Subject: Driverless rice transplanters for the village machinery stations

Our provincial agency lends machines to rice villages that can no longer find drivers in the planting weeks. We are preparing a tender for a driverless six-row riding transplanter, 1,000 a year for four years. One attendant must look after it, and must still be able to ride and drive it.

Rows are 300 mm apart and mats measure 580 x 280 mm. It carries twelve wet mats ready to plant (72 kg), six spares of 60 N each, and a rider of 1,000 N. We want hills 130 to 190 mm apart, planting depths of 15 to 35 mm, and the amount taken from the mat adjustable by two to one. It should plant at 1.2 m/s.

Fields have up to 250 mm of mud over a hard pan, which can differ by 100 mm from one wheel track to the other. We need 350 mm clear under the middle of the machine. At the headland the planting gear must rise 200 mm above the mud, and the machine must come back beside its last pass without reversing. It climbs earth ramps of 1 in 4 fully loaded, and must stop and hold there at the press of a button.

It should keep within 50 mm of its line. Our reference stations send satellite corrections by radio at 410 to 470 MHz. Electrics are 12 V, like our other machines.

For our trucks and sheds: at most 2.45 m wide, 2.9 m high, 3.8 m long with the planting gear in any position, and 800 kg empty.

Bids are ranked on price; we expect about 12,000 euros ex works. Village workshops will do the repairs.

We understand that your works cuts, presses, welds, machines and paints, and that castings, forgings, mouldings, rubber, gears, hydraulics, wiring and electronics can be had from regional suppliers.

---

**Standing on the pan, clear of the mud**

I start from the loaded weight. With 700 kg of machine, 72 kg of mats, six spares and a rider it is about 910 kg, or 8.9 kN. A 1 in 4 ramp takes 2.2 kN of that, and rolling at a tenth of the weight 0.9 kN, so I need 3.1 kN at the wheels. In deep mud I allow 30% drag, 2.7 kN.

The front axle line has to lie high. I put it at 520 mm. A plain axle at that height needs 1,040 mm front wheels, and at 60 degrees of lock such a wheel would cut into the frame rail. So the front wheels are 650 mm, each under a leg with two bevel stages that drops the drive by 195. At the rear, a spur final drive drops it 70 to a 900 mm wheel. The rear wheels stand 1,200 apart, midway between rows, and the outer floats run behind them and close the ruts.

The ground speed must vary without a driver's clutch. A stepped gearbox would need shifting under load, so a 10 cc hydrostatic unit drives all four wheels, and an electric actuator sets its swash plate. At 150 bar its motor gives 24 N m. Through 99.7 to 1 at 0.85 that is 2,000 N m at the rear axle, or 4.4 kN at the rim. The engine's 3,600 rpm and pulleys of 112 and 132 turn the pump at 3,055 rpm. With 5% leakage the motor makes 2,900 and the machine 1.37 m/s.

The rear axle has no differential. Past 30 degrees of steering a shifter opens the dog clutch to the inner rear wheel. Springs keep both clutches shut otherwise, so the one spring brake in the hydrostatic unit reaches all four wheels. Holding on the ramp asks 2.2 kN x 0.45 m / 99.7, or 10 N m, of it.

**Nine hills a second**

At 1.2 m/s and 130 mm each row needs 554 hills a minute. A crank-driven arm would have to swing that often, with all its mass reversing. Two arms on a turning case halve the speed to 277 rpm, so I take six rotary cases with twelve arms. Round gears would keep the claw at one angle. Five like elliptical gears, each on a focus, rock it from 29 degrees below level at the mat to 78 in the soil, which sets the seedling upright. A cam and spring then push it off the claw.

The drive comes off the wheel gearbox, so the spacing doesn't change with speed. A variable gearbox of 0.5 to 1.0 gives 255 to 128 mm. One of 0.6 to 1.1 would end at 213, which wheel slip beyond 10% brings under 190. Its limiter slips at 20 N m, which is 60 at the feed shaft. I estimate that the planting needs 40, still to be tested.

The mats lie on a platform at 58 degrees, which shuttles 280 mm. The screw's lead is 28 and each turn makes two picks, so a pass is always 20 picks of 14 mm. A choice of picks would need a change gearbox; at this price I leave it out. The amount taken is set by a lever instead, which slides apron and platform along the slope for bites of 8 to 18 mm. The feed belts have steps of 8, 11 and 15, so at bites of 16 and 18 the mat has to slide the last bit by its own weight.

**Carrying and levelling the planting gear**

A single pivot would tip the platform as it rises. A parallelogram of 680 mm links keeps it upright and lifts it 500. Planting gear and mats weigh about 2.1 kN, so the links need at most 1,430 N m. The cylinder pulls with 17.7 kN (1,473 mm2 at 120 bar) on a lever that shrinks from 180 to 112 mm, which leaves 1,980 N m at full lift.

A difference of 100 mm over the 1,200 track is 4.8 degrees. The unit hangs on a fore-and-aft pin with 8 degrees each way. Loaded platform parts of some 110 kg that stand 140 mm off centre need 150 N m; the roll cylinder gives about 700.

The raised unit acts about 1.1 m behind the rear hangers. That is 2.3 kN m on two rails of 40 x 80 x 4, at 16.8 cm3 each: 68 MPa. I use S355, because bumps may treble it.

**Holding a line**

Two satellite antennas 1,060 mm apart on a gantry give heading even at a standstill. The gantry stands on the seedling racks, and its whips stay under the shed door. A hollow-shaft motor on the steering column does the steering. A hydraulic steering valve would be stronger, but the rider couldn't simply overpower it. If one front wheel meets 1.2 kN, 125 mm outside its kingpin, it twists with 150 N m. The motor gives 125 N m at the drop arm steadily and 250 for short, so it can steer against such a load only briefly. How long such loads last has to be measured; if they outlast the motor's peak rating, it needs a stronger one.

Steering, speed actuator, valves, clutches, lamps, fan and guidance together draw less than 38 A at 12 V, and the alternator makes 40. The stop button drops the relays for steering, outputs and ignition: engine off, lock valves shut, brake on. Sensor leads and roll hoses follow the left lower link with slack for the full lift.

**Making a thousand a year**

Price settles the gear cases. One bevel box serves four places: both front legs, the rear axle and the planting unit. That makes 4,000 pairs of halves a year from one set of tools. These are A356, cast in permanent moulds with 2 degrees of draft and then bored. Chain case halves, rotary cases and arms run to 6,000 or more a year, so they are pressure die-cast in A380 with thin walls. Frame and links are stock box section and laser-cut plate, welded; shim packs take up the scatter where cases sit in welded forks. Claws are stainless and have slots, so wear can be taken up.

Body panels are injection-moulded, mostly in PP, 3 to 4 mm thick. Thermoformed sheet would need cheaper tools, but it can't give the ribbed step grids or the slatted grille. The tools are a heavy outlay that only the four-year run justifies. I buy engine, hydrostatic unit, differential, bevel gears, steering gear, cylinders, cardan shafts and most of the electronics; the control board is our own.

Assembly starts with the welded frame. Steering gear, front axle with gearbox, and rear axle go on first, then engine, belt, wheels and links. The planting unit is built aside and hung on its roll pin. Body, racks with gantry, and the controls close the machine. For service the bonnet slides off forward, once its four screws are out, the sighting rod at the nose is off and the cowl is unscrewed and raised, and the platform's acetal gibs unscrew from behind with the platform in place.

**Against the tender**

- Width: met, 2,196 mm over the guards with the planting gear level, and about 2,270 with the platform at the end of its stroke and rolled fully to that side.
- Height: met, 2,555 mm over the whips.
- Length: met, 3,268 mm lowered and about 3,410 with the links level.
- Mass: 700 kg estimated; to be weighed.
- Rows, mats and loads: laid out for 300 mm, 580 x 280 and the stated loads; strength to be proved by a load test. Two mats are 1,160 mm long and a lane with its extension about 1,080, so the upper mats overhang by 80: the extensions must grow, clear of the side rails.
- Hill spacing: met up to 25% wheel slip. It is 128 to 255 mm without slip, and 255 x 0.75 = 191 mm is left at 25%. The slip in deep mud is to be measured.
- Depth: met, 10 to 40 mm in four steps, set by moving bolts; there is no lever.
- Amount taken: the lever gives 8 to 18 mm, but two to one needs the bite of 16; feeding at 16 and 18 is to be tested. If the mats lag there, the feed lever needs a longer step.
- Speed: 1.37 m/s by calculation without wheel slip, which keeps 1.2 up to 12% slip; if the mud brings more, the wheel gearbox must be geared faster. Planting at 1.2 m/s is to be tested.
- Clearance: met, 409 mm at the lowest bolt in the middle. The front legs hang to about 237 beside the wheels, so they touch the deepest mud.
- Uneven pan: met, 8 degrees against 4.8. The front legs are unsprung and both axles fixed, so a wheel can lift where the pan twists; pull and steering are to be tested there.
- Lift: met, about 235 mm above 250 of mud with a claw at its lowest.
- Return without reversing: met by geometry, to be tested in mud. A plain U-turn shifts the machine 2,020 mm, so it first swings out by the other 220.
- Ramp: pull met, 4.4 kN against 3.1. Holding, and front-wheel load with the unit raised, are to be tested.
- Line within 50 mm: to be tested.
- Radio: the whips are for 410 to 470 MHz, and the receiver's radio must be ordered for the same band; reception is to be tested.
- 12 V: met.
- Riding and driving: seat, wheel, speed lever and brake pedal are there; driving by hand is to be tested.
- Village repairs: claws and gibs need only hand tools. Gear cases need a press and graded shims, so a workshop has to try them.
- Price: not costed, so the 12,000 euros aren't shown; suppliers' prices and our own hours must be added up before the bid. The shared bevel box, stock sections and fixed cross feed serve it; the sensors and the radio stop will add to it.

Three more gaps remain. Single rows can't be shut off at a field's edge. The only stop button is on the dash, out of reach for an attendant on the ground, so a stop from there is missed. Before release the attendant must be given a portable radio stop that drops the same relays, also when its signal is lost, and each side of the machine needs a stop button in reach from the ground. After any stop the relays must stay open until the attendant resets them. The places of receiver, buttons and reset, and the run of their leads to the fuse box, have to be worked out. And nothing on the machine detects a person ahead, so the attendant must keep the field clear. People can't depend on that alone, so this need is missed too: before release, safety-rated sensors must watch the full width ahead and the sweep of the turns whenever the machine drives itself, and drop those relays too. Their kind, places and range have to be worked out from the stopping distance. Still to be tested is whether they stop it short of a person without tripping on seedlings, spray or banks, and whether the alternator's last 2 A can feed them and the radio stop. The model doesn't have the radio stop, the side buttons, the relays' reset or the sensors yet.

design.py (build123d, millimetres) builds the pieces and their assembly, and ends with product, the parts list, where each made piece names the folder of its shop programs. Its other words: bodies: what moves as one, the first standing still; joins: how the copies of a body hold; joints: a tree, each at 0 in the pose drawn; stops: copies that meet at the end of a range; loops: pins that close a linkage; couples: gears, screws, belts and cables; followers: pushed along until they touch; rolls: how it runs on the floor; springs: their two ends; cables: drawn only; order: each copy with the way it comes from, and how far; show: about six seconds of the product at work; along: threaded on before the wire is fixed; digs: goes into the ground; carries: the load of its use; yearly: how many are made in a year; spec: the ratings, loads, sizes and flows of such a product; drives: what moves each axis; tools: tool points with their payload. Part 1 of 7:

FILE: design.py
"""Driverless six-row riding rice transplanter. x to its left, y rearward, z up, origin under the front axle."""

import math
from collections import defaultdict, namedtuple
from contextlib import contextmanager
from functools import cache

from build123d import *


LEFT, RIGHT, REAR, FRONT, UP, DOWN = (1, 0, 0), (-1, 0, 0), (0, 1, 0), (0, -1, 0), (0, 0, 1), (0, 0, -1)
SIDES = (1, -1)
CUT, KEEP = Mode.SUBTRACT, Mode.INTERSECT
Bent = namedtuple("Bent", "points radius section")
Coil = namedtuple("Coil", "wire outer coils free")


def radial(radius, angle, centre=(0, 0)):
    return centre[0] + radius * math.cos(math.radians(angle)), centre[1] + radius * math.sin(math.radians(angle))


def mirrored(*places):
    return [s * x for s in SIDES for x in places]


def both(half):
    """A whole outline from its half at +x."""
    return [*half, *[(-p[0], *p[1:]) for p in half[::-1] if p[0]]]


# Standard parts
PITCH = {3: 0.5, 4: 0.7, 5: 0.8, 6: 1, 8: 1.25, 10: 1.5, 12: 1.75, 16: 2, 22: 1.5, 25: 1.5, 40: 1.5}
CLEAR = {3: 3.4, 4: 4.5, 5: 5.5, 6: 6.6, 8: 9, 10: 11, 12: 13.5, 16: 17.5}
FLATS = {5: 8, 6: 10, 8: 13, 10: 16, 12: 18, 16: 24}
HEX_HEAD = {5: 3.5, 6: 4, 8: 5.3, 10: 6.4, 12: 7.5}
NUT_HEIGHT = {5: (4.7, 6.2), 6: (5.2, 7), 8: (6.8, 9.2), 10: (8.4, 11.4), 12: (10.8, 14.4), 16: (14.8, 19.6)}
BEARING_KINDS = {"32004": "taper roller bearing {} X", "32005": "taper roller bearing {} X", "NJ1004": "cylindrical roller bearing {}", "DAC4074": "sealed double-row ball bearing {}0036"}
BEARINGS = {"6004": (20, 42, 12), "6304": (20, 52, 15), "NJ1004": (20, 42, 12), "32004": (20, 42, 15), "32005": (25, 47, 15), "6805": (25, 37, 7), "6206": (30, 62, 16), "6008": (40, 68, 15), "DAC4074": (40, 74, 36)}

RIVET_HOLE, COVER_WASHER = 9, (16, 1.6)
TIGHT, SEAT = 0.012, 0.02  # m5 on shafts that take bearings, gears and press fits; N7 in bearing seats
SHIM, SHIMS = 1, {6: 18, 10: 22, 12: 30}  # packs of 0 to 2 take up paint and weld scatter where a unit sits in a welded fork
ANCHOR_D, ANCHOR_NECK = 8, 10

# Materials and finishes
STEEL, S355, C45, GEAR_STEEL = "mild steel S235", "structural steel S355", "steel C45", "case-hardening steel 16MnCr5"
SHAFTING, TOUGH, STAINLESS, SINTERED = "hardened shaft steel", "alloy steel 42CrMo4", "stainless steel 304", "sintered steel"
A356, A380, PROFILE, ALU_SHEET = "aluminium A356", "aluminium A380", "aluminium 6063-T6", "aluminium 5052-H32"
WHITE, BLACK, ZINC, RUBBER = "#ecebe4 paint", "#1d1d1f paint", "zinc steel", "black rubber"
IVORY, BLUE, DARK, ALLOY = "#e6e2d2 plastic", "#1546b4 plastic", "#18181a plastic", "aluminium"

FLIP = Rot(180, 0, 0)
HALF_TURN = {1: Rot(0, 0, 0), -1: Rot(0, 0, 180)}
HAND = {1: "left", -1: "right"}
PLANTING = {"lift": 0, "unit roll": 0, "steering": 0}

# Bodywork; heights count from the deck
DECK, SKIN, REAR_DECK = 715, 4, 250
POST_X, POST_Y = 615, (-560, -160)
BUMPER_Y, STEP_Y, DECK_BEARER_Y = -700, (40, 480), (850, 1185)
TAB_X, MAT_X, GRID_X, WING_X, SEAT_BOX_X = 332, 440, (660, 860), (450, 760), 335
BONNET_PLAN = [(0, -858), (286, -728), (322, -400), (322, -70), (190, 165)]
BONNET_RADII, BONNET_RAKE, BONNET_LEAN = (160, 100, 1200, 110, 80), 9, 4
CROWN_TOP, CROWN_Y, CROWN_ACROSS, CROWN_ALONG, SHOULDER = 432, 20, 1300, 1950, 40
BONNET_END = -110
GRILLE = [(0, 44), (155, 52, 40), (252, 112, 40), (263, 264, 45), (181, 272, 25), (151, 240, 30), (0, 226)]
GRILLE_LAP = [(0, 32), (159, 40, 45), (259, 104, 45), (268, 273, 50), (175, 280, 30), (145, 249, 30), (0, 236)]
HEADLAMP, HEADLAMP_D = (214, -648, 220), 76
SLATS = (116, 174)
VENTS = [[(-550, 212), (-548, 246), (-215, 308), (-215, 282)], [(-572, 138), (-564, 170), (-215, 236), (-215, 212)], [(-598, 64), (-590, 96), (-215, 160), (-215, 138)]]
COWL_EARS = [(s * 188, -72) for s in SIDES]
COLUMN_FOOT, COLUMN_RAKE = (0, -165, 600), 21
COLUMN = Pos(*COLUMN_FOOT) * Rot(-COLUMN_RAKE, 0, 0)
DASH_PODS, DASH_POD_Z = [(s * 200, -12) for s in SIDES], 428
DECK_SEAM, WING_SEAM, WING_FOOT, WING_END, WING_SLOPE = -590, 380, 545, 1210, 44
WING_DENTS, WING_HOLE, WING_HOLE_D = mirrored(420, 510, 600), (1130, 203), 14
WING_STUDS = [(x, y) for x in mirrored(*range(410, 731, 40)) for y in range(910, 1031, 40)]
BUMPER_PANEL, BONNET_GRIP = 6, [(135, -5), (110, 12, 10)]
FLOOR_SCREWS = [(s * MAT_X, y) for s in SIDES for y in (*POST_Y, *STEP_Y)]
TAB_SCREWS = [(s * TAB_X, y) for s in SIDES for y in POST_Y]
DASH_SCREWS = [(s * 292, STEP_Y[0]) for s in SIDES]
BUMPER_SCREWS = [(s * x, BUMPER_Y) for s in SIDES for x in (TAB_X, MAT_X)]
SEAT_Y, SEAT_BOLTS = 615, [(s * 140, k * 90) for s in SIDES for k in SIDES]
FILLER = (-270, 1017)
PEDAL, PEDAL_BOLTS, PEDAL_PIVOT, PEDAL_CABLE = (-270, 190), (-40, 40), 32, (-270, 130)
DECK_PLATE, DECK_PLATE_X = 4, 820  # it carries a foot anywhere on the rear body
REAR_FRAME = REAR_DECK - DECK_PLATE

# Racks, gantry and rails
POST = {"type": "tube", "d": 32, "wall": 2}
RACK_TOP, TRAY_ARM = {"type": "box", "w": 40, "h": 25, "wall": 3, "r": 4}, {"type": "tube", "d": 22, "wall": 2}
POST_FOOT, POST_HEAD, RACK_END = 660, 1730, 222
TRAY_Z, TRAY_AT, TRAY_SIZE = (955, 1200, 1445), (797, -320), (324, 630)  # 284 x 586 inside, for a mat of 280 x 580
TRAY_SCREWS, TRAY_REACH = (-90, 90), 290
CABLE_TIES, STEP_SKIRT = (-130, 20, 140, 250), (190, 32)
GANTRY_Y, GANTRY_Z, GANTRY_FOOT = sum(POST_Y) / 2, 2120, POST_HEAD + RACK_TOP["h"]
ELBOW = Bent([(0, 0, -125), (0, 0, 0), (-170, 0, 0)], 60, {"type": "tube", "d": 40, "wall": 3.5})
ELBOW_BOLT, BRACKET_X, BRACKET_BOLTS, ANTENNA_X, WHIP_X = 105, (365, 570), (465, 500), 530, 390
BRACKET = {"type": "box", "w": 49, "h": 70, "wall": 4, "r": 5}
WORK_LAMP_Z, LAMP_TIES, TERMINAL_Z, CONTROLLER_Z = 848, (795, 825), 1340, (905, 1095)
HANDRAIL = {"type": "tube", "d": 28, "wall": 2}
RAIL_X, RAIL_Y, RAIL_BOLTS, STAY_Y, STAY_Z = 918, 1270, (1170, 1280), 800, 865
REAR_RAIL = Bent([(s * (RAIL_X - 28), 0, z) for s, z in ((1, 1130), (1, 1515), (-1, 1515), (-1, 1130))], 56, HANDRAIL)
SIDE_RAIL = Bent([(0, STAY_Y, 812), (0, STAY_Y, 1140), (0, 905, 1380), (0, RAIL_Y, 1380), *[(0, y, DECK + REAR_FRAME + 10) for y in (RAIL_Y, 1140)]], 56, HANDRAIL)
STEP_X, STEP_Z = 915, 700
STEP_FRAME = Bent([(650, -122, 0), (STEP_X, -15, 0), (STEP_X, 575, 0)], 50, {"type": "tube", "d": 25, "wall": 2})
NOSE_BEARER = Bent([(623, STEP_Y[0] - 25, 0), (623, -92, 0), (813, -16, 0), (813, STEP_Y[0] - 25, 0)], 12, {"type": "rect", "w": 6, "h": 25})  # under the rim of each grid's nose
STIRRUP = Bent([(0, -135, 0), (0, -135, -35), (0, -90, -185), (0, 90, -185), (0, 135, -35), (0, 135, 0)], 25, {"type": "rect", "w": 6, "h": 50})
POINTER = Bent([(0, -912, 595), (0, -912, 750), (0, -812, 1010), (0, -470, 1196)], 90, {"type": "round", "d": 14})
GUIDE_ARM = Bent([(-50, 0, 0), (40, 0, 0), (270, 0, -25), (270, 0, -90)], 12, {"type": "round", "d": 8})

FOOT_BOLT, POINTER_BOLTS, ROW_GUIDE = 40, (608, 630), {"type": "tube", "d": 13, "wall": 3}

RECEIVER_HOLES = [(s * (BRACKET_BOLTS[1] - BRACKET_BOLTS[0]) / 2, 0, 0) for s in SIDES]

# Frame
RAIL, BEARER = {"type": "box", "w": 40, "h": 80, "wall": 4, "r": 6}, {"type": "box", "w": 50, "h": 30, "wall": 3, "r": 4}
FRAME_X, FRAME_TOP, FRAME_Y = 280, DECK - SKIN - BEARER["h"], (-780, WING_END)
FRAME_IN, FRAME_OUT, FRAME_Z = FRAME_X - RAIL["w"] / 2, FRAME_X + RAIL["w"] / 2, FRAME_TOP - RAIL["h"] / 2
BEARER_Z = FRAME_TOP + BEARER["h"] / 2
WHEELBASE, AXLE_Z, FRONT_R, REAR_R, FRONT_TRACK, REAR_TRACK = 1050, 520, 325, 450, 1080, 1200
FINAL_CENTRES = 127.5  # 13 and 72 teeth of module 3
FINAL_TILT = math.degrees(math.asin((AXLE_Z - REAR_R) / FINAL_CENTRES))
REAR_AXLE_Y = WHEELBASE - FINAL_CENTRES * math.cos(math.radians(FINAL_TILT))
HANGER_BOLTS, OIL_BOLTS = (-55, 55), (1045, 1095)
RAIL_HOLES = [*[y + k for y in (0, REAR_AXLE_Y) for k in HANGER_BOLTS], *OIL_BOLTS]
CRUSH = {8: {"type": "tube", "d": 14, "wall": 2.5}, 12: {"type": "tube", "d": 20, "wall": 3}}  # sleeves where bolts clamp a box section
SLEEVE_HOLE = {bolt: tube["d"] + 0.25 for bolt, tube in CRUSH.items()}
CRADLE_Z, CRADLE_Y = 535, (-600, -112)
ENGINE_Y, ENGINE_FEET = -450, [(x, y) for x in (-70, 110) for y in (-100, 100)]
GEAR_BOLTS = [(s * 62, k * 30) for s in SIDES for k in SIDES]
BATTERY_AT, BATTERY, BATTERY_BOLT = (-152, -205), (110, 166, 175), 76
MUFFLER_AT = (470, POST_Y[0], 575)
CYLINDER_FOOT, LIFT_Y, LIFT_Z, LINK_X = (600, 806), 1060, (640, 885), 110
TOWER_X, STRUT_Z, STRUT_END = LINK_X + 13, 875, SEAT_BOLTS[0][0] - BEARER["w"] / 2 - 0.2
PTO_Z, VARIATOR_Y, VARIATOR_BOLTS = 628, 631, [(s * 36, z) for s in SIDES for z in (-30, 30)]
TANK_AT, TANK, STRAP_BOLT = (-350, 1017), (330, 220, 220), 130
VALVE_X, VALVE_BOLTS, HEAVY_BEARER, WALKWAY_RIBS, FOOTWELL_RIBS = 225, (-35, 35), {**BEARER, "wall": 5, "r": 6}, (-427, -293, -30), (PEDAL[1], 335)
RIVET_NUTS = {"Bumper bearer": mirrored(TAB_X, MAT_X), "Rack outrigger": (TAB_X, MAT_X), "Step outrigger": (DASH_SCREWS[0][0], MAT_X, *GRID_X), "Floor bearer": mirrored(MAT_X, *GRID_X),
              "Footwell rib": [x - PEDAL[0] for x in PEDAL_BOLTS], "Cylinder bearer": [VALVE_X + x for x in VALVE_BOLTS], "Deck bearer": mirrored(SEAT_BOX_X, *WING_X), "Rear bearer": mirrored(SEAT_BOX_X, *WING_X)}

TIE_DOWN = Bent([(0, -768, 650), (0, -835, 555), (0, -775, 515), (0, -690, 650)], 24, {"type": "round", "d": 14})

# Gear cases
# A case lies in x and y with its shafts along z; circles are (x, y, radius), lugs (circle, angle, shift along x).
Case = namedtuple("Case", "inside outside lugs dowels bolt wall parting")
Half = namedtuple("Half", "case face top seats mounts tapped ports pins plugs vents", defaults=((), False, (), (), (), ()))
SEALS = {"32004": (25, 42, 7), "6206": (30, 52, 7), "6008": (40, 58, 7), "6805": (25, 32, 5), "32005": (22, 47, 7), "DAC4074": (50, 62, 5)}
FACE, BOSS, PORT, SPIGOT, FLANGE_T, MOUNT_DEPTH = 56, 84, 96, 55, 8, {6: 11, 8: 16, 10: 19}
PORT_BOLTS = [radial(37, 45 + 90 * k) for k in range(4)]
PORT_PINS, PLUG_R, PLUG_THREAD = [radial(37, a) for a in (0, 180)], 64, (10, 1)
RETAINER_BOLTS = [radial(51, 45 + 90 * k) for k in range(4)]
FLANGE_R, GEARBOX_CLOCK = 56, 15
FLANGE_BOLTS = [radial(FLANGE_R, 45 + 90 * k) for k in range(4)]
COUNTER, REAR_OUT, PTO_OUT, HST_MOTOR, HST_PUMP = (90, 0), (180, 0), (180, PTO_Z - AXLE_Z), (90, 72), (25, 110)
HST_BOLTS = [radial(46, a, HST_MOTOR) for a in (25, 232)]
GEARBOX = Case([(0, 0, 82), (*REAR_OUT, 82), (252, -38, 12), (252, 146, 12), (*PTO_OUT, 56)], [(0, 0, 89), (*REAR_OUT, 89), (263, -38, 17), (263, 146, 17), (*PTO_OUT, 63)],
               [(0, 125), (0, 185), (0, 250), (1, 280), (2, 270), (3, 90), (4, 112)], [(0, 217), (1, 255)], 8, 7, 48)
GEARBOX_SEATS = [((0, 0), "6008", True), (COUNTER, "6004", False), (REAR_OUT, "6304", False), (PTO_OUT, "6004", False)]
GEARBOX_MOUNTS = [(radial(FLANGE_R, GEARBOX_CLOCK + 90 * k), 10) for k in range(4)]
GEARBOX_CASE = Half(GEARBOX, -FACE, -BOSS, GEARBOX_SEATS, GEARBOX_MOUNTS, True, [REAR_OUT, PTO_OUT], plugs=[(110, -68), (130, 50)], vents=[(225, 135)])
GEARBOX_COVER = Half(GEARBOX, FACE, BOSS, [*GEARBOX_SEATS, (HST_MOTOR, "6004", True)], GEARBOX_MOUNTS + [(c, 8) for c in HST_BOLTS])
PORT_IN, PORT_OUT = [(72, -38, 12), (72, 38, 12)], [(84, -38, 16), (84, 38, 16)]
BEVEL = Case([(0, 0, 77), *PORT_IN], [(0, 0, 83), *PORT_OUT], [(0, 90), (0, 150), (0, 210), (0, 270), (1, 270), (2, 90)], [(0, 120), (0, 240)], 8, 6, 48)
BEVEL_CASE = Half(BEVEL, -FACE, -BOSS, [((0, 0), "6206", True)], [(c, 10) for c in FLANGE_BOLTS], True, [(0, 0)])
BEVEL_COVER = Half(BEVEL, FACE, BOSS, BEVEL_CASE.seats, BEVEL_CASE.mounts, plugs=[(0, PLUG_R), (-PLUG_R, 0)], vents=[(0, -PLUG_R)])
KINGPIN = Case([(0, 0, 55), *PORT_IN], [(0, 0, 61), *PORT_OUT], [(0, 140), (0, 220), (1, 270), (2, 90)], [(0, 90), (0, 270)], 8, 6, 48)
KINGPIN_CASE = Half(KINGPIN, -30, -72, [((0, 0), "DAC4074", True)], [(c, 6) for c in RETAINER_BOLTS], True, [(0, 0)])
KINGPIN_COVER = Half(KINGPIN, FACE, 76, [((0, 0), "6004", False)], vents=[(55, 0)])
# Each front leg is one bath of SAE 90 gear oil, filled at the breather up to a level plug that covers the upper pinion and its bearings
LEG_LEVEL, SEAL_RING = (-60, 0, 22), 6
FINAL_PINION, FINAL_FACE, FINAL_BOSS, FINAL_X = (FINAL_CENTRES, 0), 31, 59, 484
FINAL = Case([(0, 0, 115), (*FINAL_PINION, 66)], [(0, 0, 121), (*FINAL_PINION, 72)], [(0, 90), (0, 150), (0, 210), (0, 270), (1, 315), (1, 45)], [(0, 180), (1, 0)], 8, 6, 0)
FINAL_CASE = Half(FINAL, -FINAL_FACE, -FINAL_BOSS, [((0, 0), "6008", False), (FINAL_PINION, "6206", True)], [((x + FINAL_CENTRES, y), 10) for x, y in FLANGE_BOLTS], True)
FINAL_COVER = Half(FINAL, FINAL_FACE, FINAL_BOSS, [((0, 0), "6008", True), (FINAL_PINION, "6206", False)],
                   plugs=[radial(104, s * (90 + FINAL_TILT)) for s in SIDES], vents=[(FINAL_CENTRES + 53, 0)])

# Drive line
# Along a pinion's axis, sizes count from the apex of its cone.
PINION_BACK, PINION_PIN, SHAFT_NOSE, CARRIER_END, STUB_PIN, STUB_END = 90, 80, 55, 140, 172, 180
# Each carrier has a taper bearing right behind its pinion's teeth. The pinions of gearbox, rear axle and feed box are one piece with their shafts:
# at 2000 N m on the rear axle the gearbox's is overhung 23 from the bearing's middle, and bends its 25 seat with 110 MPa
Carrier = namedtuple("Carrier", "name ratio back far bearing")
PINION_CARRIER = Carrier("Pinion carrier", 2, 54, 115, "32004")
OUTPUT_CARRIER, AXLE_CARRIER = Carrier("Output pinion carrier", 2, 54, 109, "32005"), Carrier("Axle pinion carrier", 3, 74, 109, "32005")
PINION_TOE, TAPER_W, PINION_SPACER = {2: 32, 3: 54}, 15, 20
GEAR_PIN, CROWN_PIN, HALF_SHAFT_PIN = 28, 44, 62
HANGER_X = FRAME_OUT + SHIM
KINGPIN_X, DROP = HANGER_X + FLANGE_T + 10 + PORT, AXLE_Z - FRONT_R
SPLINES, SPLINE_ANGLE, SPLINE_PLAY, RUN_OUT, MESH_SHIM = {20: 0.8, 26: 1, 30: 1, 36: 1, 40: 1, 46: 1}, 25, 0.03, 10, 0.5  # modules by the diameter over the teeth
FRONT_HUB, REAR_HUB = (BOSS + 3, 105, 150), (FINAL_BOSS + 5, 88, 140)  # along the shaft: inner face, end of the plain pilot, outer face
CLUTCH_X, CROWN_FACE, SHIFTER_BOSS, SHIFTER_SEAT = 368, 21, {"type": "round", "d": 24}, 47
END_WASHERS = {8: (24, 3), 12: (50, 5)}
PROP_LENGTH, SLIP = REAR_AXLE_Y - REAR_OUT[0] - 2 * (CARRIER_END + 4), STUB_PIN - CARRIER_END - 4
PTO_LENGTH = VARIATOR_Y - 20 - PTO_OUT[0] - CARRIER_END - 4
VARIATOR_RISE, VARIATOR_RATIO, CARDAN_Y, YOKE_PIN = 80, 0.8, 862, 56
FRONT_TUBE, REAR_TUBE, SPACER = ({"type": "tube", "d": d, "wall": w} for d, w in ((57, 3), (76, 3), (36, 2.5)))

# Engine, belt and steering
CRANK_Z, MOUNT_H, BELT_X, PULLEYS, JOCKEY_D = 693, 25, 220, (112, 132), 80
# A spring presses the jockey into the back of the slack run and keeps 260 N in it; 36 N m need 140
JOCKEY_PIVOT, JOCKEY_ARM, JOCKEY_TILT, JOCKEY_X, JOCKEY_T, JOCKEY_EYE = (-215, 688), 120, 208, 240, 10, (88, -22)
JOCKEY, JOCKEY_SPRING, JOCKEY_ANCHOR = radial(JOCKEY_ARM, JOCKEY_TILT, JOCKEY_PIVOT), Coil(2.5, 19, 40, 130), (-303, 900)
# A rubber-bushed stay beside the belt takes its pull, so that the engine's mounts do not
ENGINE_STAY, ENGINE_STAY_LUG, ENGINE_STAY_W, ENGINE_FACE, PILLAR = 150, (-378, 700), 20, 135, {"type": "tube", "d": 35, "wall": 11}
ENGINE_STAY_PIN = radial(ENGINE_STAY, 164, ENGINE_STAY_LUG)
OIL_FILLER = (335, 1120)
EXHAUST_PORT, HEADER_X, HEADER_LAG = (150, -185, 85), 70, 40
COOLER_X, COOLER_Z, COOLER_BOLTS = (312, 522), (745, 920), (325, 509)
HST_END, SWASH_ARM, ACTUATOR_X, ACTUATOR_FOOT = 186, 70, 210, 547
# At full lock the wheels stand at 60 and 37 degrees, and both turn about a point 1010 beside the middle of the rear axle
DROP_ARM, KNUCKLE_ARM, ARM_Z, STEER, STEER_RATIO = (0, -139), (66, -137), FRONT_R + PORT + 10, 55, 15
BALL_D, BALL_W, BALL_BOLT, BALL_SPACER, DROP_EYE = 22.2, 16, 12.2, 8, 22
TIE_ROD = math.dist((DROP_ARM[0], COLUMN_FOOT[1] + DROP_ARM[1], BALL_W / 2), (KINGPIN_X + KNUCKLE_ARM[0], KNUCKLE_ARM[1], 0))
COLUMN_TUBE, MOTOR_AT, WHEEL_AT = {"type": "tube", "d": 38, "wall": 3}, 700, 790
COLUMN_START, COLUMN_FLANGE, COLUMN_FLANGE_D, MOTOR_KEY, MOTOR_BOSS, MOTOR_PINCH = 110, 150, 96, -14, 38, 32

# Wheels: 650 x 78 and 900 x 50
FRONT_RIM, REAR_RIM, SPOKE = {"type": "rect", "w": 4, "h": 70}, {"type": "box", "w": 30, "h": 50, "wall": 3, "r": 4}, {"type": "tube", "d": 32, "wall": 4}
FRONT_RIM_R, REAR_RIM_R = 274, 396  # under 2.8 kN the stress in the rear rim ranges through 55 MPa at a spoke

Ram = namedtuple("Ram", "name bore rod eye head width barrel reach")
SWASH_PIN = (HST_MOTOR[0], AXLE_Z + HST_MOTOR[1] - SWASH_ARM)
SPEED_RAM = Ram("linear actuator 12 V 3.5 A, 500 N, with position feedback", 30, 14, 10, 10, 15.6, 290, 210)
TIE_BAR, FILLER_TOP, TYRE = {"type": "hex", "af": 22}, 290, "#3b3028 rubber"
ENGINE = "air-cooled V-twin petrol motor, 624 cc, 14 kW at 3600 rpm, with starter and 40 A alternator"
HST = "hydrostatic transmission, 10 cc variable pump and fixed motor, with auxiliary pump, spring-applied brake and cable-worked dump valve"
ROD_END = "rod end with PTFE-lined spherical bearing 12 and male M12 shank, ISO 12240-4"
JOCKEY_UNIT = "flanged idler pulley 80 on a ball bearing with M10 stud"
VARIATOR = "variable-ratio gearbox 0.5 to 1.0 with 12 V clutch and 20 N m torque limiter"
DIFFERENTIAL = "self-locking bevel differential gearbox with preloaded friction plates and 72-tooth ring gear, module 2"
STEERING_GEAR = "steering gearbox 15:1 with drop arm and angle sensor"
STEERING_MOTOR = "hollow-shaft steering motor 12 V 15 A with encoder and CAN driver, 10 N m, 20 peak"

# Planting unit, points as (y, z)
ROW, ROTOR, CHAIN_CENTRES, CHAIN_TILT, FEED_TILT = 300, (2177, 192), 252, 15, 134  # chain 06B, ISO 606: 66 links, with 0.8 to spare
CROSS = radial(-CHAIN_CENTRES, CHAIN_TILT, ROTOR)
FEED = radial(CHAIN_CENTRES, FEED_TILT, CROSS)
CHAIN_X, FEED_CHAIN_X, DIE_STOCK = (2 * ROW, 0, -2 * ROW), -222, 0.6
HEX_BAR, BEAM, BEAM_AT, BEAM_END = {"type": "hex", "af": 14}, {"type": "box", "w": 50, "h": 50, "wall": 4, "r": 5}, (1828, 130), 780
SPROCKETS = [(x, 0) for x in mirrored(CHAIN_CENTRES / 2)]
CHAIN_MOUNTS, CHAIN_BOSS, END_BOLT = (34, 64), 41, 26
FORK = CHAIN_BOSS + SHIM
CHAIN_CASE = Case([(*c, 28) for c in SPROCKETS], [(*c, 31) for c in SPROCKETS], [(0, 50), (0, 310), (1, 130), (1, 230), (0, 90, -120), (0, 270, -120)], [], 5, 3, 0)
CHAIN_HALF = Half(CHAIN_CASE, 24, CHAIN_BOSS, [(c, "6805", True) for c in SPROCKETS], [((x, 0), 6) for m in CHAIN_MOUNTS for x in mirrored(CHAIN_CENTRES / 2 - m)], "one side")
# A bowed leaf presses the slack strand in with 30 N; it takes up 1% of wear before the strands meet
CHAIN_R, CHAIN_SAG, LEAF_STOP, LEAF_FREE = 20, 10, 102, 32
CHAIN_LEAF = Bent([(x, y, 0) for x, y in both([(LEAF_STOP - 2.2, -24), (84, -27.2), (0, CHAIN_SAG - CHAIN_R - 3.85)])], 40, {"type": "rect", "w": 0.6, "h": 44})
# Five like elliptical gears, each on a focus, rock the claw through 64 degrees; drawn with their long axes in line
OVAL_GEAR, OVAL, OVAL_BACKLASH, IDLER = (2, 21), 0.14, 0.15, 42.2  # module and teeth, eccentricity
ROTARY_X, ROTARY_TILT, PICK_TURN, PLANET, ROTOR_PIN = 79, 160, 119, 2 * IDLER, 27
PLANETS, IDLERS = [(x, 0) for x in mirrored(PLANET)], [(x, 0) for x in mirrored(IDLER)]
ROTARY = Case([(*c, 29.5) for c in PLANETS], [(*c, 32.5) for c in PLANETS], [(k, a, 70 * k - 35) for k in (0, 1) for a in (90, 270)], [], 5, 3, 0)
ROTARY_CASE = Half(ROTARY, -8, -21, [((0, 0), "6805", True)], (), True, (), [(c, 12, -21) for c in IDLERS] + [(c, 17, -21) for c in PLANETS])
ROTARY_COVER = Half(ROTARY, 8, 21, [(c, "6805", True) for c in PLANETS], (), False, (), [(c, 12, 21) for c in IDLERS] + [((0, 0), 14, 34)])
GEAR_FACE, GEAR_HUB, GEAR_FLATS, GEAR_PRESS, FLAT_PLAY = 7, 37.5, 21, 0.03, 0.04

# Planting arm, x along the claw from the planet's axis
CLAW_TILT, CLAW_TIP, CLAW_T, CLAW_SCREWS, ROD_Y, ROD_PIN, SPRING_SEAT = 46, (135, 42.5), 2.5, (59, 74), 30, 15.5, -24
ARM_FRONT, BUFFER_AT, BUFFER = 42, 31.5, (14, 8.2, 10)  # outside, bore, length
ARM_ROOM = [(SPRING_SEAT, 38.5, 3), (SPRING_SEAT, 18, 10), (-14, -18, 14), (28, -18, 8), (ARM_FRONT, 21, 5), (ARM_FRONT, 38.5, 1.5)]
ARM_LUGS, ARM_RIM, ARM_FLOOR, ARM_BUSH, ARM_HUB, ROCKER_BOSS = [(8, -23), (43, 8), (0, 43.5)], -9, 13, 17.5, 41.5, 11
ROCKER_PIVOT, CAM_BORE, CAM_LOW, CAM_HIGH, CAM_RISE, CAM_CONTACT = (21, -2), 9, 6.5, 14.5, 90, -58
CAM_SEATS, ARM_NOSE, ROD_SEAL, CLAW_SEAT, CLAW_SLOT, ROD_STROKE = (17.04, CAM_BORE - 0.08), 82, (12, 8, 3), 48, 2, 14
CAM_FLATS, CAM_TIMING, CAM_PIN = (-4, 3.5), 55, -16.5  # the wider flat faces away from the sun, and fires the push rod 8 degrees before the lowest point

# Seedling platform: points are (out of its face, up its slope) from where the claws pick
SLOPE, SHIFT, STROKE, STRAIGHT, CURVE_R, CURVE = 58, -104, 280, 440, 1150, 27
LANES = [(k - 2.5) * ROW for k in range(6)]
PLATFORM_RAILS, TOP_RAIL, BELT_X_IN_LANE, BELT_W, ROLLERS = (41, 420), 26, 70, 68, [(-29, 306), (-29, 120)]
UPRIGHT_X, APRON_ARMS, APRON_ARM, CLEAT = 340, mirrored(135, 700), {"type": "rect", "w": 10, "h": 50}, 5.5
FOLLOWER_X, FOLLOWER_W, FOLLOWER_T, FOLLOWER_WEB, FOLLOWER_BOLTS = -2 * ROW, 56, 4, 38, [(-20, 24), (-46, 24)]
FOLLOWER_PEG, FOLLOWER_FLOAT, SCREW_LEAD = 18, 8, 28
ROLLER_BEARER_T = 12
ROLLER_BEARERS = [*[FOLLOWER_X + x for x in mirrored((FOLLOWER_W + ROLLER_BEARER_T) / 2)], -ROW, 0, ROW, 2 * ROW - 30]
SLIDE_RAIL = {"type": "polygon", "outline": [(b, a) for a, b in both([(14, -3), (14, -19), (19, -19), (19, -22)])],
              "holes": [[(-5.5, s * 4.5), (-5.5, s * 11.5), (-19, s * 11.5), (-19, s * 4.5)] for s in SIDES]}
UPPER_RAIL = {**SLIDE_RAIL, "outline": [(n, 29 if s > 14 else s) for n, s in SLIDE_RAIL["outline"]]}
# The lower rail's foot runs between pairs of acetal gibs, with 3 of play along the slope and 0.8 across it; the upper one floats under a deep hook
GIB = {"type": "polygon", "outline": [(-27, 4), (-27, 32), (-15.5, 32), (-15.5, 15.8), (-18.2, 15.8), (-18.2, 20.5), (-22.05, 20.5), (-22.05, 4)]}
GIB_LENGTH, GIB_SCREWS, GIB_X, SHELF, TRACK = 120, [(26, z) for z in mirrored(40)], mirrored(330, 700), -30, PLATFORM_RAILS[0] + 1.4
UPPER_GIB = {"type": "polygon", "outline": [(-27, 7), (-27, 46), (-15.5, 46), (-15.5, 19.5), (-18.2, 19.5), (-18.2, 34.5), (-22.05, 34.5), (-22.05, 7)]}
UPPER_GIB_SCREWS, PLATFORM_POST = [(40, z) for z in mirrored(30, 50)], {"type": "box", "w": 40, "h": 40, "wall": 3, "r": 4}
SHOE_LENGTH, SHOE_BOLT, SHOE_BACK, APRON_BOLT, BITE, NOTCH = 160, 42, -74, -40.5, 12, 7
SHOE = {"type": "polygon", "holes": [[(-70, -16), (SHELF, -16), (SHELF, 16), (-70, 16)]],
        "outline": [(SHOE_BACK, 52), (-70, 52), (-70, 19), (SHELF, 19), (SHELF, 46), (-27, 46), (-27, -26), (SHELF, -26), (SHELF, -19), (-70, -19), (-70, -52), (SHOE_BACK, -52)]}
# A lever sets the claws' bite: four fingers on its shaft carry apron and platform along the slope
BITES, TAKE_SHAFT, TAKE_FINGER, APRON_GAP, GUIDE_PIN = range(8, 19, 2), (-80, 12), 41, 5, (10, 8, 13, 50)
TAKE_BAR, TAKE_LEAN, TAKE_LEVER, TAKE_INDEX, TAKE_STOP, QUADRANT_T = {"type": "round", "d": 20}, 100, 480, 300, 275, 6
QUADRANT_X, TAKE_HANGER_T = UPRIGHT_X - PLATFORM_POST["h"] / 2 - QUADRANT_T, 6
TAKE_LEVER_X, TAKE_HANGERS = QUADRANT_X - 8, [x + math.copysign(6, x) for x in APRON_ARMS]
TAKE_FINGERS = [x + math.copysign(11.5, x) for x in TAKE_HANGERS]
APRON = {"type": "polygon", "holes": [[(n, TRACK + s) for n, s in ((-47, -16), (SHELF, -16), (SHELF, 16), (-47, 16))]],
         "outline": [*[(n, TRACK + s) for n, s in ((-3, -35), (SHELF, -35), (SHELF, -19), (-50, -19), (-50, 19), (SHELF, 19), (SHELF, 32), (-27, 32), (-27, -32), (0, -32))],
                     (0, -BITE), (32, -BITE), (32, -BITE - 3), (-3, -BITE - 3)]}
APRON_END, PICK_WIDTH, RAIL_TAP, SIDE_R = 1050, 24, -9, CURVE_R + 12.5
SIDE_MEMBER = Bent([(12.5, 12, 0), (12.5, STRAIGHT + SIDE_R * math.tan(math.radians(CURVE / 2)), 0), (*radial(12, 90 + CURVE, radial(SIDE_R, CURVE, (-CURVE_R, STRAIGHT))), 0)],
                   SIDE_R, {"type": "box", "w": 55, "h": 20, "wall": 2, "r": 4})
HOLDER_BAR, HOLDER_AT, HOLDER_SCREWS, TOP_HOLDER = {"type": "tube", "d": 20, "wall": 1.5}, (120, 90), [(20, 70), (20, 190)], 6
HOLDER_ROD = Bent([(HOLDER_AT[0], 104, 0), (HOLDER_AT[0], 24, 0), (50, 24, 0), (50, 450, 0)], 15, {"type": "round", "d": 5})
GUARD_AT, GUARD = (1785, 105), Bent([(BEAM_END + 6, 0, 0), (1088, 0, 0), (1088, 300, 0)], 70, HOLDER_BAR)
FLOAT_Z, FLOAT_H, FLOAT_PIVOT, FLOAT_GUIDE, FLOAT_PITCH = 5, 36, (2058, 88), (1750, 105), 6
FLOAT_PLAN = [(190, 1575, 110), (228, 1860, 60), (52, 1985, 80), (50, 2340, 30)]
DEPTH_HOLES = [(18 * k, 10 * k) for k in (-1, 0, 1, 2)]  # 10, 20, 30 and 40 deep

# Lift and roll
LINK, LINK_DROOP, LIFT, CRANK_ARM = 680, 38, 45, 180
HITCH_PINS = [radial(LINK, -LINK_DROOP, (LIFT_Y, z)) for z in LIFT_Z]
HITCH_Y, HEAD_Y, ROLL_Z, ROLL_RAM_X, ROLL_RAM_TOP, SLEEVE = 1628, 1640, 185, 200, 500, 90
TOP_LINK = {"type": "box", "w": 40, "h": 40, "wall": 3, "r": 4}
LIFT_RAM = Ram("hydraulic cylinder 50/25 x 150 with lock valve, G1/4", 50, 25, 20, 30, 31, 300, 285)
ROLL_RAM = Ram("hydraulic cylinder 25/14 x 70 with lock valve, G1/4", 25, 14, 12, 12, 15.6, 200, 215)
CARDAN = "telescopic cardan shaft with two cross joints, 100 N m, splined bores 20"
FEED_SCREW = "self-reversing lead screw 25, lead 28, stroke 280, with follower block and driving peg"
NEEDLE_ROLLER, INDEX_PLUNGER = "sealed yoke track roller NATR 15 PP", "spring-loaded index plunger M12, pin 6, stroke 8, stainless"

ROLLER_SHAFT = {"type": "tube", "d": 20, "wall": 2}
FREEWHEEL, FREEWHEEL_BOLTS, FREEWHEEL_PIN = "sealed flange freewheel with hardened hub, bore 20, 30 N m", [radial(24, 108), radial(24, 288)], 13
# At each end of the stroke a snail cam lifts one of the feed lever's two rollers. The three holes for their pin give steps of 15, 11 and 8
FEED_SWING, FEED_STEP, FEED_LEVER_X, FEED_LEVER_T, FEED_HOLES = 36, 22, 2 * ROW, 8, (56, 82, 108)
FEED_CAM_LOW, FEED_CAM_HIGH, FEED_CAM_NOSE, FEED_CAM_T, FEED_CAM_PHASE, FEED_CAM_GAP = 30, 90, 10, 12, 155, 3.5
TRACK_ROLLER, FEED_STOP_D = (35, 15, 19), 20  # outside, bore, width
FEED_SPRING, LEVER_ANCHOR, BEARER_ANCHOR = Coil(1.5, 14, 40, 84), (-45, -25), (-42, 165)
ROLLER_PIN, CRANK_SPACER = 3 * ROW - 5.2, {"type": "tube", "d": 35, "wall": 2}
ROLLER = {"type": "polygon", "outline": [radial(25 - (k % 3 == 2), 5 * k) for k in range(72)],  # fluted, to grip when wet
          "holes": [[radial(10.15, 15 * k) for k in range(24)], *[[radial(r, a + 90 * k) for r, a in ((13, 22), (22, 13), (22, 34), (22, 56), (22, 77), (13, 68), (13, 45))] for k in range(4)]]}

STRIKERS = [FEED_LEVER_X + x for x in mirrored((STROKE + FEED_LEVER_T + FEED_CAM_T) / 2 + FEED_CAM_GAP)]

# Guidance and electrics
CONTROLLER, CONTROLLER_T = (440, 256, 42), 2
CONTROLLER_BOLTS = [(y - GANTRY_Y, z - sum(CONTROLLER_Z) / 2) for y in POST_Y for z in CONTROLLER_Z]
BOARD, BOARD_T, BOARD_X, STANDOFF, PLUG_X, PLUGS = (110, 200), 1.6, 95, 8, 42, (-72, -36, 0, 36, 72)
BOARD_HOLES = [(x, y) for x in (-49, 49) for y in (-94, 18, 94)]
FUSE_BOX_AT, FUSE_BOX, FUSE_BOX_BOLT = (145, -215), (80, 110, 80), 66
FLOAT_SENSOR, TILT_SENSOR, CAMERA_Y, PICK_UP = (1784, 155), (165, ROLL_Z), 1090, (120, -60)
ROTOR_SENSOR, LIFT_SENSOR = radial(70, -72, FEED), radial(300, -LINK_DROOP, (LIFT_Y, LIFT_Z[0]))
TERMINAL_AT, TERMINAL_FACING = (-443, -105, 1465), (*radial(1, 50), 0)
LEVER = Bent([(0, 0, 0), (0, 0, 32), (90, 102, 112), (128, 133, 232)], 14, {"type": "round", "d": 10})
KEY_SWITCH = Pos(100, BONNET_PLAN[-1][1], 0) * Rot(BONNET_LEAN - 90, 0, 0) * Pos(0, -300, 0)
SPEED_LEVER = "friction-held speed lever with Hall sensor 5 V, M22 stem"
BRAKE_PEDAL = "floor pedal with return spring, parking ratchet and pull cable"


# ---------------------------------------------------------------- Sketches and features


def on(origin, z_dir=UP, x_dir=None):
    """A place whose z axis points along z_dir."""
    return Plane(origin, x_dir or (REAR if abs(Vector(z_dir).X) > 0.999 else Vector(LEFT) - Vector(LEFT).project_to_line(Vector(z_dir))), z_dir).location


def outline(corners):
    """A face through corners (x, y) or (x, y, radius)."""
    face = Face(Wire.make_polygon([p[:2] for p in corners]))
    for x, y, radius in (p for p in corners if len(p) == 3 and p[2]):
        face = face.fillet_2d(radius, [face.vertices().sort_by_distance((x, y, 0))[0]])
    return face if face.normal_at().Z > 0 else -face


def rectangle(x0, x1, y0, y1, radius=0):
    return outline([(x0, y0, radius), (x1, y0, radius), (x1, y1, radius), (x0, y1, radius)])


def disc(d, at=(0, 0)):
    return Face(Wire.make_circle(d / 2, Plane((*at, 0))))


def hexagon(flats):
    return outline([radial(flats / math.sqrt(3), 60 * k) for k in range(6)])


def hull(circles, grow=0):
    """The face inside a band laid anticlockwise round circles (x, y, radius). One with a negative radius presses on the band's back."""
    pairs = list(zip(circles, [*circles[1:], circles[0]]))
    normals = [math.degrees(math.atan2(b[1] - a[1], b[0] - a[0]) - math.acos((a[2] - b[2]) / math.dist(a[:2], b[:2]))) for a, b in pairs]
    edges = []
    for k, (a, b) in enumerate(pairs):
        start, turn = normals[k - 1], (normals[k] - normals[k - 1]) % 360 - 360 * (a[2] < 0)
        edges.append(Edge.make_three_point_arc(*[radial(a[2] + grow, start + turn * f, a) for f in (0, 0.5, 1)]))
        edges.append(Edge.make_line(radial(a[2] + grow, normals[k], a), radial(b[2] + grow, normals[k], b)))
    return Face(Wire(edges))


def prism(face, start, end, plane=Plane.XY, taper=0):
    """The face extruded along the plane's normal; with taper it narrows toward its end."""
    base = (face if end > start else -face).moved(Pos(0, 0, start))
    solid = Solid.extrude(base, (0, 0, end - start))
    if taper:
        walls = [f for f in solid.faces() if abs(f.normal_at().Z) < 0.5]
        solid = solid.draft(walls, Plane((0, 0, start), z_dir=(0, 0, end - start)), taper)
    return solid.moved(plane.location)


def pad(faces, start, end, plane=Plane.XY, taper=0, mode=Mode.ADD):
    add([prism(f, start, end, plane, taper) for f in (faces if isinstance(faces, list) else [faces])], mode=mode)


def cut_away(*tools):
    for tool in tools:
        add(tool, mode=CUT)


def block(x0, x1, y0, y1, z0, z1, radius=0, mode=Mode.ADD):
    box = Solid.make_box(abs(x1 - x0), abs(y1 - y0), abs(z1 - z0), Plane((min(x0, x1), min(y0, y1), min(z0, z1))))
    add(box.fillet(radius, box.edges()) if radius else box, mode=mode)


def rod(start, end, d, mode=Mode.ADD):
    run = Vector(end) - Vector(start)
    add(Solid.make_cylinder(d / 2, run.length, Plane(start, z_dir=run)), mode=mode)


def holes(points, way, d, depth):
    add([Solid.make_cylinder(d / 2, depth, Plane(p, z_dir=way)) for p in points], mode=CUT)


def tapped(points, way, d, depth):
    """Blind threads, drilled three pitches deeper."""
    holes(points, way, d, depth)
    holes(points, way, round(d - PITCH[d] + 0.01, 1), depth + 3 * PITCH[d])


def cross_holes(heights, d, reach=45):
    holes([(-reach, 0, z) for z in heights], LEFT, d, 2 * reach)


def spun(corners, mode=Mode.ADD):
    """Revolves corners (r, z) or (r, z, radius) about z."""
    revolve(outline(corners).moved(Plane.XZ.location), Axis.Z, mode=mode)


def turned(start, steps, bores=(), lead=0.5):
    """A stepped round along z: steps and bores are (diameter, z at its end). Both ends have lead-ins."""
    def flank(rows, way):
        points = [p for (d, z), last in zip(rows, [start, *[r[1] for r in rows]]) for p in ((d / 2, last), (d / 2, z))]
        (r0, z0), (r1, z1) = points[0], points[-1]
        return [(r0 + way * lead, z0), (r0, z0 + lead), *points[1:-1], (r1, z1 - lead), (r1 + way * lead, z1)] if lead else points

    spun(flank(steps, -1) + (flank(bores, 1)[::-1] if bores else [(0, steps[-1][1]), (0, start)]))


def plate(face, thickness, *bores):
    """A flat piece on z = 0; bores are (diameter, centres)."""
    pad(face, 0, thickness)
    for d, centres in bores:
        holes([(*c[:2], 0) for c in centres], UP, d, thickness)


def folded(path, thickness, y0, y1, radius):
    """Sheet from y0 to y1, folded with that inside radius; path (x, z) is its underside."""
    ways = [(Vector(b) - Vector(a)).normalized() for a, b in zip(path, path[1:])]
    under, over = [], []
    for p, a, b in zip(path, [ways[0], *ways], [*ways, ways[-1]]):
        q, turn = Vector(p) + Vector(UP).cross(a + b) * (thickness / (1 + a.dot(b))), round(a.cross(b).Z, 6)
        under.append((*p, turn and radius + thickness * (turn > 0)))
        over.append((q.X, q.Y, turn and radius + thickness * (turn < 0)))
    pad(outline(under + over[::-1]), -y1, -y0, Plane.XZ)


def stock(section):
    """The face of a bar, tube or profile."""
    kind, wall = section["type"], section.get("wall")
    if kind == "hex":
        return hexagon(section["af"])
    if kind == "polygon":
        return Face(outline(section["outline"]).outer_wire(), [outline(h).outer_wire() for h in section.get("holes", [])])
    if "d" in section:
        rings = [disc(section["d"] - 2 * t) for t in (0, wall) if t is not None]
    else:
        w, h = section["w"] / 2, section["h"] / 2
        rings = [rectangle(t - w, w - t, t - h, h - t, max(section.get("r", 0) - t, 0)) for t in (0, wall) if t is not None]
    return Face(rings[0].outer_wire(), [r.outer_wire() for r in rings[1:]])


def bent(bar):
    """Sweeps the section along the points, with its width in the plane of the first bend."""
    points, edges = [Vector(p) for p in bar.points], []
    last = points[0]
    for a, b, c in zip(points, points[1:], points[2:]):
        u, v = (b - a).normalized(), (c - b).normalized()
        half = math.radians(u.get_angle(v)) / 2
        back, crown = bar.radius * math.tan(half), b + (v - u).normalized() * bar.radius * (1 / math.cos(half) - 1)
        edges += [Edge.make_line(last, b - u * back), Edge.make_three_point_arc(b - u * back, crown, b + v * back)]
        last = b + v * back
    heading, second = points[1] - points[0], points[2] - points[1]
    start = Plane(points[0], second - second.project_to_line(heading), heading)
    sweep(stock(bar.section).moved(start.location), Wire([*edges, Edge.make_line(last, points[-1])]))


def half_tooth(module, teeth, r, shift, backlash, angle):
    """Half the angle of an involute tooth at radius r."""
    alpha = math.radians(angle)
    roll = math.acos(min(module * teeth / 2 * math.cos(alpha) / r, 1))
    return math.degrees((math.pi / 2 + 2 * shift * math.tan(alpha) - backlash / module) / teeth + math.tan(alpha) - alpha - math.tan(roll) + roll)


def spur(module, teeth, shift=0, backlash=0.15, oval=0):
    """The face of a 20 degree involute gear, a tooth on +x. With oval, the teeth stand evenly along an ellipse of that eccentricity, whose focus is the origin."""
    pitch = module * teeth / 2
    root, tip, long = pitch + module * (shift - 1.25), pitch + module * (shift + 1), pitch / (1 - oval ** 2 / 4)
    low, short, edges = max(pitch * math.cos(math.radians(20)), root), long * math.sqrt(1 - oval ** 2), []

    def flank(k, s, r):
        t = math.tau * k / teeth + oval ** 2 / 8 * math.sin(2 * math.tau * k / teeth)
        normal = math.degrees(math.atan2(long * math.sin(t), short * math.cos(t)))
        centre = radial(-pitch, normal, (long * (math.cos(t) - oval), short * math.sin(t)))
        return radial(r, normal + s * half_tooth(module, teeth, r, shift, backlash, 20), centre)

    for k in range(teeth):
        for s in SIDES:
            edges.append(Edge.make_three_point_arc(*[flank(k, s, r) for r in (low, low + 0.45 * (tip - low), tip)]))
            if root < low:
                edges.append(Edge.make_line(flank(k, s, root), flank(k, s, low)))
        edges.append(Edge.make_three_point_arc(*[flank(k, s, tip) for s in (-1, 0, 1)]))
        edges.append(Edge.make_line(flank(k, 1, root), flank(k + 1, -1, root)))
    face = Face(Wire(edges))
    return face if face.normal_at().Z > 0 else -face


def spline_teeth(d):
    return round(d / SPLINES[d]) - 2


def spline_corners(d, backlash):
    """The outline of an involute spline, d over its teeth."""
    module, teeth = SPLINES[d], spline_teeth(d)
    radii = (d / 2 - 2.25 * module, d / 2 - module, d / 2 + 0.02)
    return [radial(r, 360 * k / teeth + s * half_tooth(module, teeth, r, 0, backlash, SPLINE_ANGLE)) for k in range(teeth) for s in (-1, 1) for r in radii[::-s]]


def spline_blank(d):
    return d - 0.1


def spline_neck(d):
    return round(d - 4.5 * SPLINES[d] - 0.1, 1)


def spline_bore(d):
    return d - 4 * SPLINES[d]


def hobbed(d, start, end):
    pad(disc(d + 1) - outline(spline_corners(d, SPLINE_PLAY)), start, end, mode=CUT)


def broached(d, start, end):
    pad(outline(spline_corners(d, -SPLINE_PLAY)), start, end, mode=CUT)


# ---------------------------------------------------------------- Standard parts


def make_hex_bolt(d, length):
    with BuildPart() as p:
        pad(hexagon(FLATS[d]), 0, HEX_HEAD[d])
        pad(disc(d), -length, 0)
    return p.part


def make_cap_screw(d, length):
    with BuildPart() as p:
        turned(-length, [(d, 0), (1.5 * d + 1, d)], lead=0.3)
        pad(hexagon(0.8 * d), d / 2, d, mode=CUT)
    return p.part


def make_button_screw(d, length):
    with BuildPart() as p:
        spun([(0, -length), (d / 2, -length), (d / 2, 0), (0.875 * d, 0), (0.875 * d, 0.15 * d), (0.4 * d, 0.55 * d), (0, 0.55 * d)])
        pad(hexagon(0.6 * d), 0.2 * d, d, mode=CUT)
    return p.part


def make_cover_screw(length):
    """For plastics: at 2 N m its washer bears with 10 MPa."""
    with BuildPart() as p:
        add(Pos(0, 0, COVER_WASHER[1]) * make_button_screw(6, length))
        plate(disc(COVER_WASHER[0]), COVER_WASHER[1])
    return p.part


def make_tube_plug(tube):
    bore = tube["d"] - 2 * tube["wall"]
    with BuildPart() as p:
        turned(-14, [*[(bore + (0.8 if z % 4 else -1), z) for z in range(-12, 1, 2)], (tube["d"] - 0.5, 3)])
    return p.part


def make_box_plug(box):
    w, h, wall = box["w"] / 2, box["h"] / 2, box["wall"]
    with BuildPart() as p:
        pad(rectangle(-w, w, -h, h, box["r"]), 0, 4)
        fillet(p.faces().sort_by(Axis.Z)[-1].edges(), 3)
        for z in range(-12, 1, 2):
            inset = wall + (-0.4 if z % 4 else 0.5)
            pad(rectangle(inset - w, w - inset, inset - h, h - inset, 2), z - 2, z)
    return p.part


def make_cable_tie(lead):
    """Round a post, and round the leads that lie along its rear."""
    bundle = [(0, 0, POST["d"] / 2), (0, POST["d"] / 2 + 3.5, lead)]
    with BuildPart() as p:
        pad(hull(bundle, 1.4) - hull(bundle), -3.8, 3.8)
        block(-5, 5, bundle[1][1] + lead + 0.5, bundle[1][1] + lead + 8, -5.5, 5.5)
    return p.part


def make_tapping_screw(d, length):
    with BuildPart() as p:
        spun([(0, -length), (0.5, -length), (d / 2, 0.8 * d - length), (d / 2, 0), (0.95 * d, 0), (0.95 * d, 0.48 * d), (0.63 * d, 0.83 * d), (0, 0.83 * d)])
    return p.part


def make_lock_nut(d):
    with BuildPart() as p:
        pad(hexagon(FLATS[d]), 0, NUT_HEIGHT[d][0])
        plate(disc(0.9 * FLATS[d]), NUT_HEIGHT[d][1], (d, [(0, 0)]))
    return p.part


def make_thin_nut(d):
    with BuildPart() as p:
        plate(hexagon(FLATS[d]), d / 2, (d, [(0, 0)]))
    return p.part

def make_rivet_nut():
    with BuildPart() as p:
        pad(disc(RIVET_HOLE), -21, 0)  # without the collar that setting raises behind the wall
        holes([(0, 0, 0)], DOWN, 6, 20)
        holes([(0, 0, 0)], DOWN, 7.6, 7)
    return p.part


def make_dowel(d, length):
    with BuildPart() as p:
        turned(0, [(d, length)])
    return p.part


def make_spring_pin(d, length):
    with BuildPart() as p:
        turned(-length / 2, [(d, length / 2)], [(0.6 * d, length / 2)], lead=0)
    return p.part


def make_coil_spring(coil, length):
    with BuildPart() as p:
        pad(disc(coil.outer) - disc(coil.outer - 2 * coil.wire), 0, length)
    return p.part


def make_circlip(groove, outside, thickness):
    with BuildPart() as p:
        plate(disc(outside), thickness, (groove, [(0, 0)]))
        block(0, outside, -1.5, 1.5, 0, thickness, mode=CUT)  # without its lugs
    return p.part


def make_spring_anchor():
    with BuildPart() as p:
        turned(-8, [(ANCHOR_D, ANCHOR_NECK - 1), (5, ANCHOR_NECK + 1), (ANCHOR_D, 17)])
    return p.part


def make_oil_seal(bore, outside, width):
    hollow = min(bore + 8, outside - 3)
    with BuildPart() as p:
        turned(0, [(outside, width)], [(hollow, 2), (bore, width - 2), (hollow, width)], lead=0)
    return p.part


def make_inner_ring(size):
    bore, outside, width = BEARINGS[size]
    with BuildPart() as p:
        d = bore + 0.32 * (outside - bore)
        turned(0, [(d, 0.3 * width), (0.2 * bore + 0.8 * outside, 0.7 * width), (d, width)], [(bore, width)], lead=0)  # with its row of balls
    return p.part


def make_outer_ring(size):
    bore, outside, width = BEARINGS[size]
    with BuildPart() as p:
        d = bore + 0.32 * (outside - bore) + 0.06
        turned(0, [(outside, width)], [(d, 0.3 * width - 0.03), (0.2 * bore + 0.8 * outside + 0.06, 0.7 * width + 0.03), (d, width)], lead=0)
    return p.part


# ---------------------------------------------------------------- Bodywork


def crown(inset=0):
    """All that lies under the bonnet's doubly curved top."""
    with BuildPart() as p:
        with BuildSketch(Plane.XZ.offset(-CROWN_Y)):
            with Locations((0, CROWN_TOP - CROWN_ACROSS)):
                Circle(CROWN_ACROSS - inset)
            Rectangle(900, 1000, mode=KEEP)
        hinge = Axis((0, CROWN_Y, CROWN_TOP - CROWN_ALONG), LEFT)
        revolve(axis=hinge, revolution_arc=50)
    return p.part.rotate(hinge, -10)


def leaning(corners, leans, radii, inset, height):
    """A body on corners whose sides lean in by leans, its upright edges rounded by radii; inset moves every side in."""
    with BuildPart() as p:
        block(-2000, 2000, -2000, 2000, -1 if inset > 0 else 0, height)
        for a, b, lean in zip(corners, [*corners[1:], corners[0]], leans):
            out = (Vector(b) - Vector(a)).normalized().cross(Vector(UP))
            normal = out * math.cos(math.radians(lean)) + Vector(UP) * math.sin(math.radians(lean))
            split(bisect_by=Plane(Vector(a) - normal * inset, z_dir=normal), keep=Keep.BOTTOM)
        for corner, radius in zip(corners, radii):
            if radius:
                upright = [e for e in p.edges() if abs(e.tangent_at().Z) > 0.1]
                fillet(min(upright, key=lambda e: min(math.dist(tuple(v), (*corner, 0)) for v in e.vertices())), radius - inset)
    return p.part


@cache
def bonnet_body(inset=0):
    """Bonnet and dash as one solid: a pointed nose, round shoulders and a raised spine."""
    leans = [BONNET_RAKE, *[BONNET_LEAN] * 7, BONNET_RAKE]
    with BuildPart() as p:
        add(leaning(both(BONNET_PLAN), leans, [*BONNET_RADII, *BONNET_RADII[:0:-1]], inset, CROWN_TOP + 10))
        add(crown(inset), mode=KEEP)
        fillet(max(p.faces(), key=lambda f: f.center().Z).edges(), SHOULDER - inset)
        spine = leaning(both([(50, -720), (120, -410)]), [50] * 4, [0] * 4, inset, 60)
        add(Pos(0, -720, 277) * Rot(17, 0, 0) * Pos(0, 720, 0) * spine & crown(inset - 6))
    return p.part


def ear(x, y):
    return rectangle(x - math.copysign(70, x), x + math.copysign(12, x), y - 14, y + 14, 10)


def foot_tabs(points):
    return [prism(ear(*c), 0, SKIN, taper=3) for c in points]


def grille_opening():
    return prism(outline(both(GRILLE)), 600, 1000, Plane.XZ)


def bonnet_grip():
    """A gap for the fingers under the nose."""
    return prism(outline(both(BONNET_GRIP)), 770, 880, Plane.XZ)


def vent_slots(side):
    return [prism(outline([(*c, 4) for c in vent]), side * 240, side * 450, Plane.YZ) for vent in VENTS]


def behind(y):
    """All behind a seam across the machine."""
    return prism(outline([(y, -100), (y + 2000, -100), (y + 2000, 600), (y, 600)]), -1200, 1200, Plane.YZ)


def make_bonnet():
    with BuildPart() as p:
        add([bonnet_body(), *foot_tabs(TAB_SCREWS)])
        add([bonnet_body(SKIN), behind(BONNET_END)], mode=CUT)
        add([grille_opening(), bonnet_grip(), *vent_slots(1), *vent_slots(-1)], mode=CUT)
        holes([(*c, 0) for c in TAB_SCREWS], UP, CLEAR[6], SKIN)
        holes([(0, -330, 350)], UP, 20, 100)  # takes the sprue away, and vents under the cowl
    return p.part
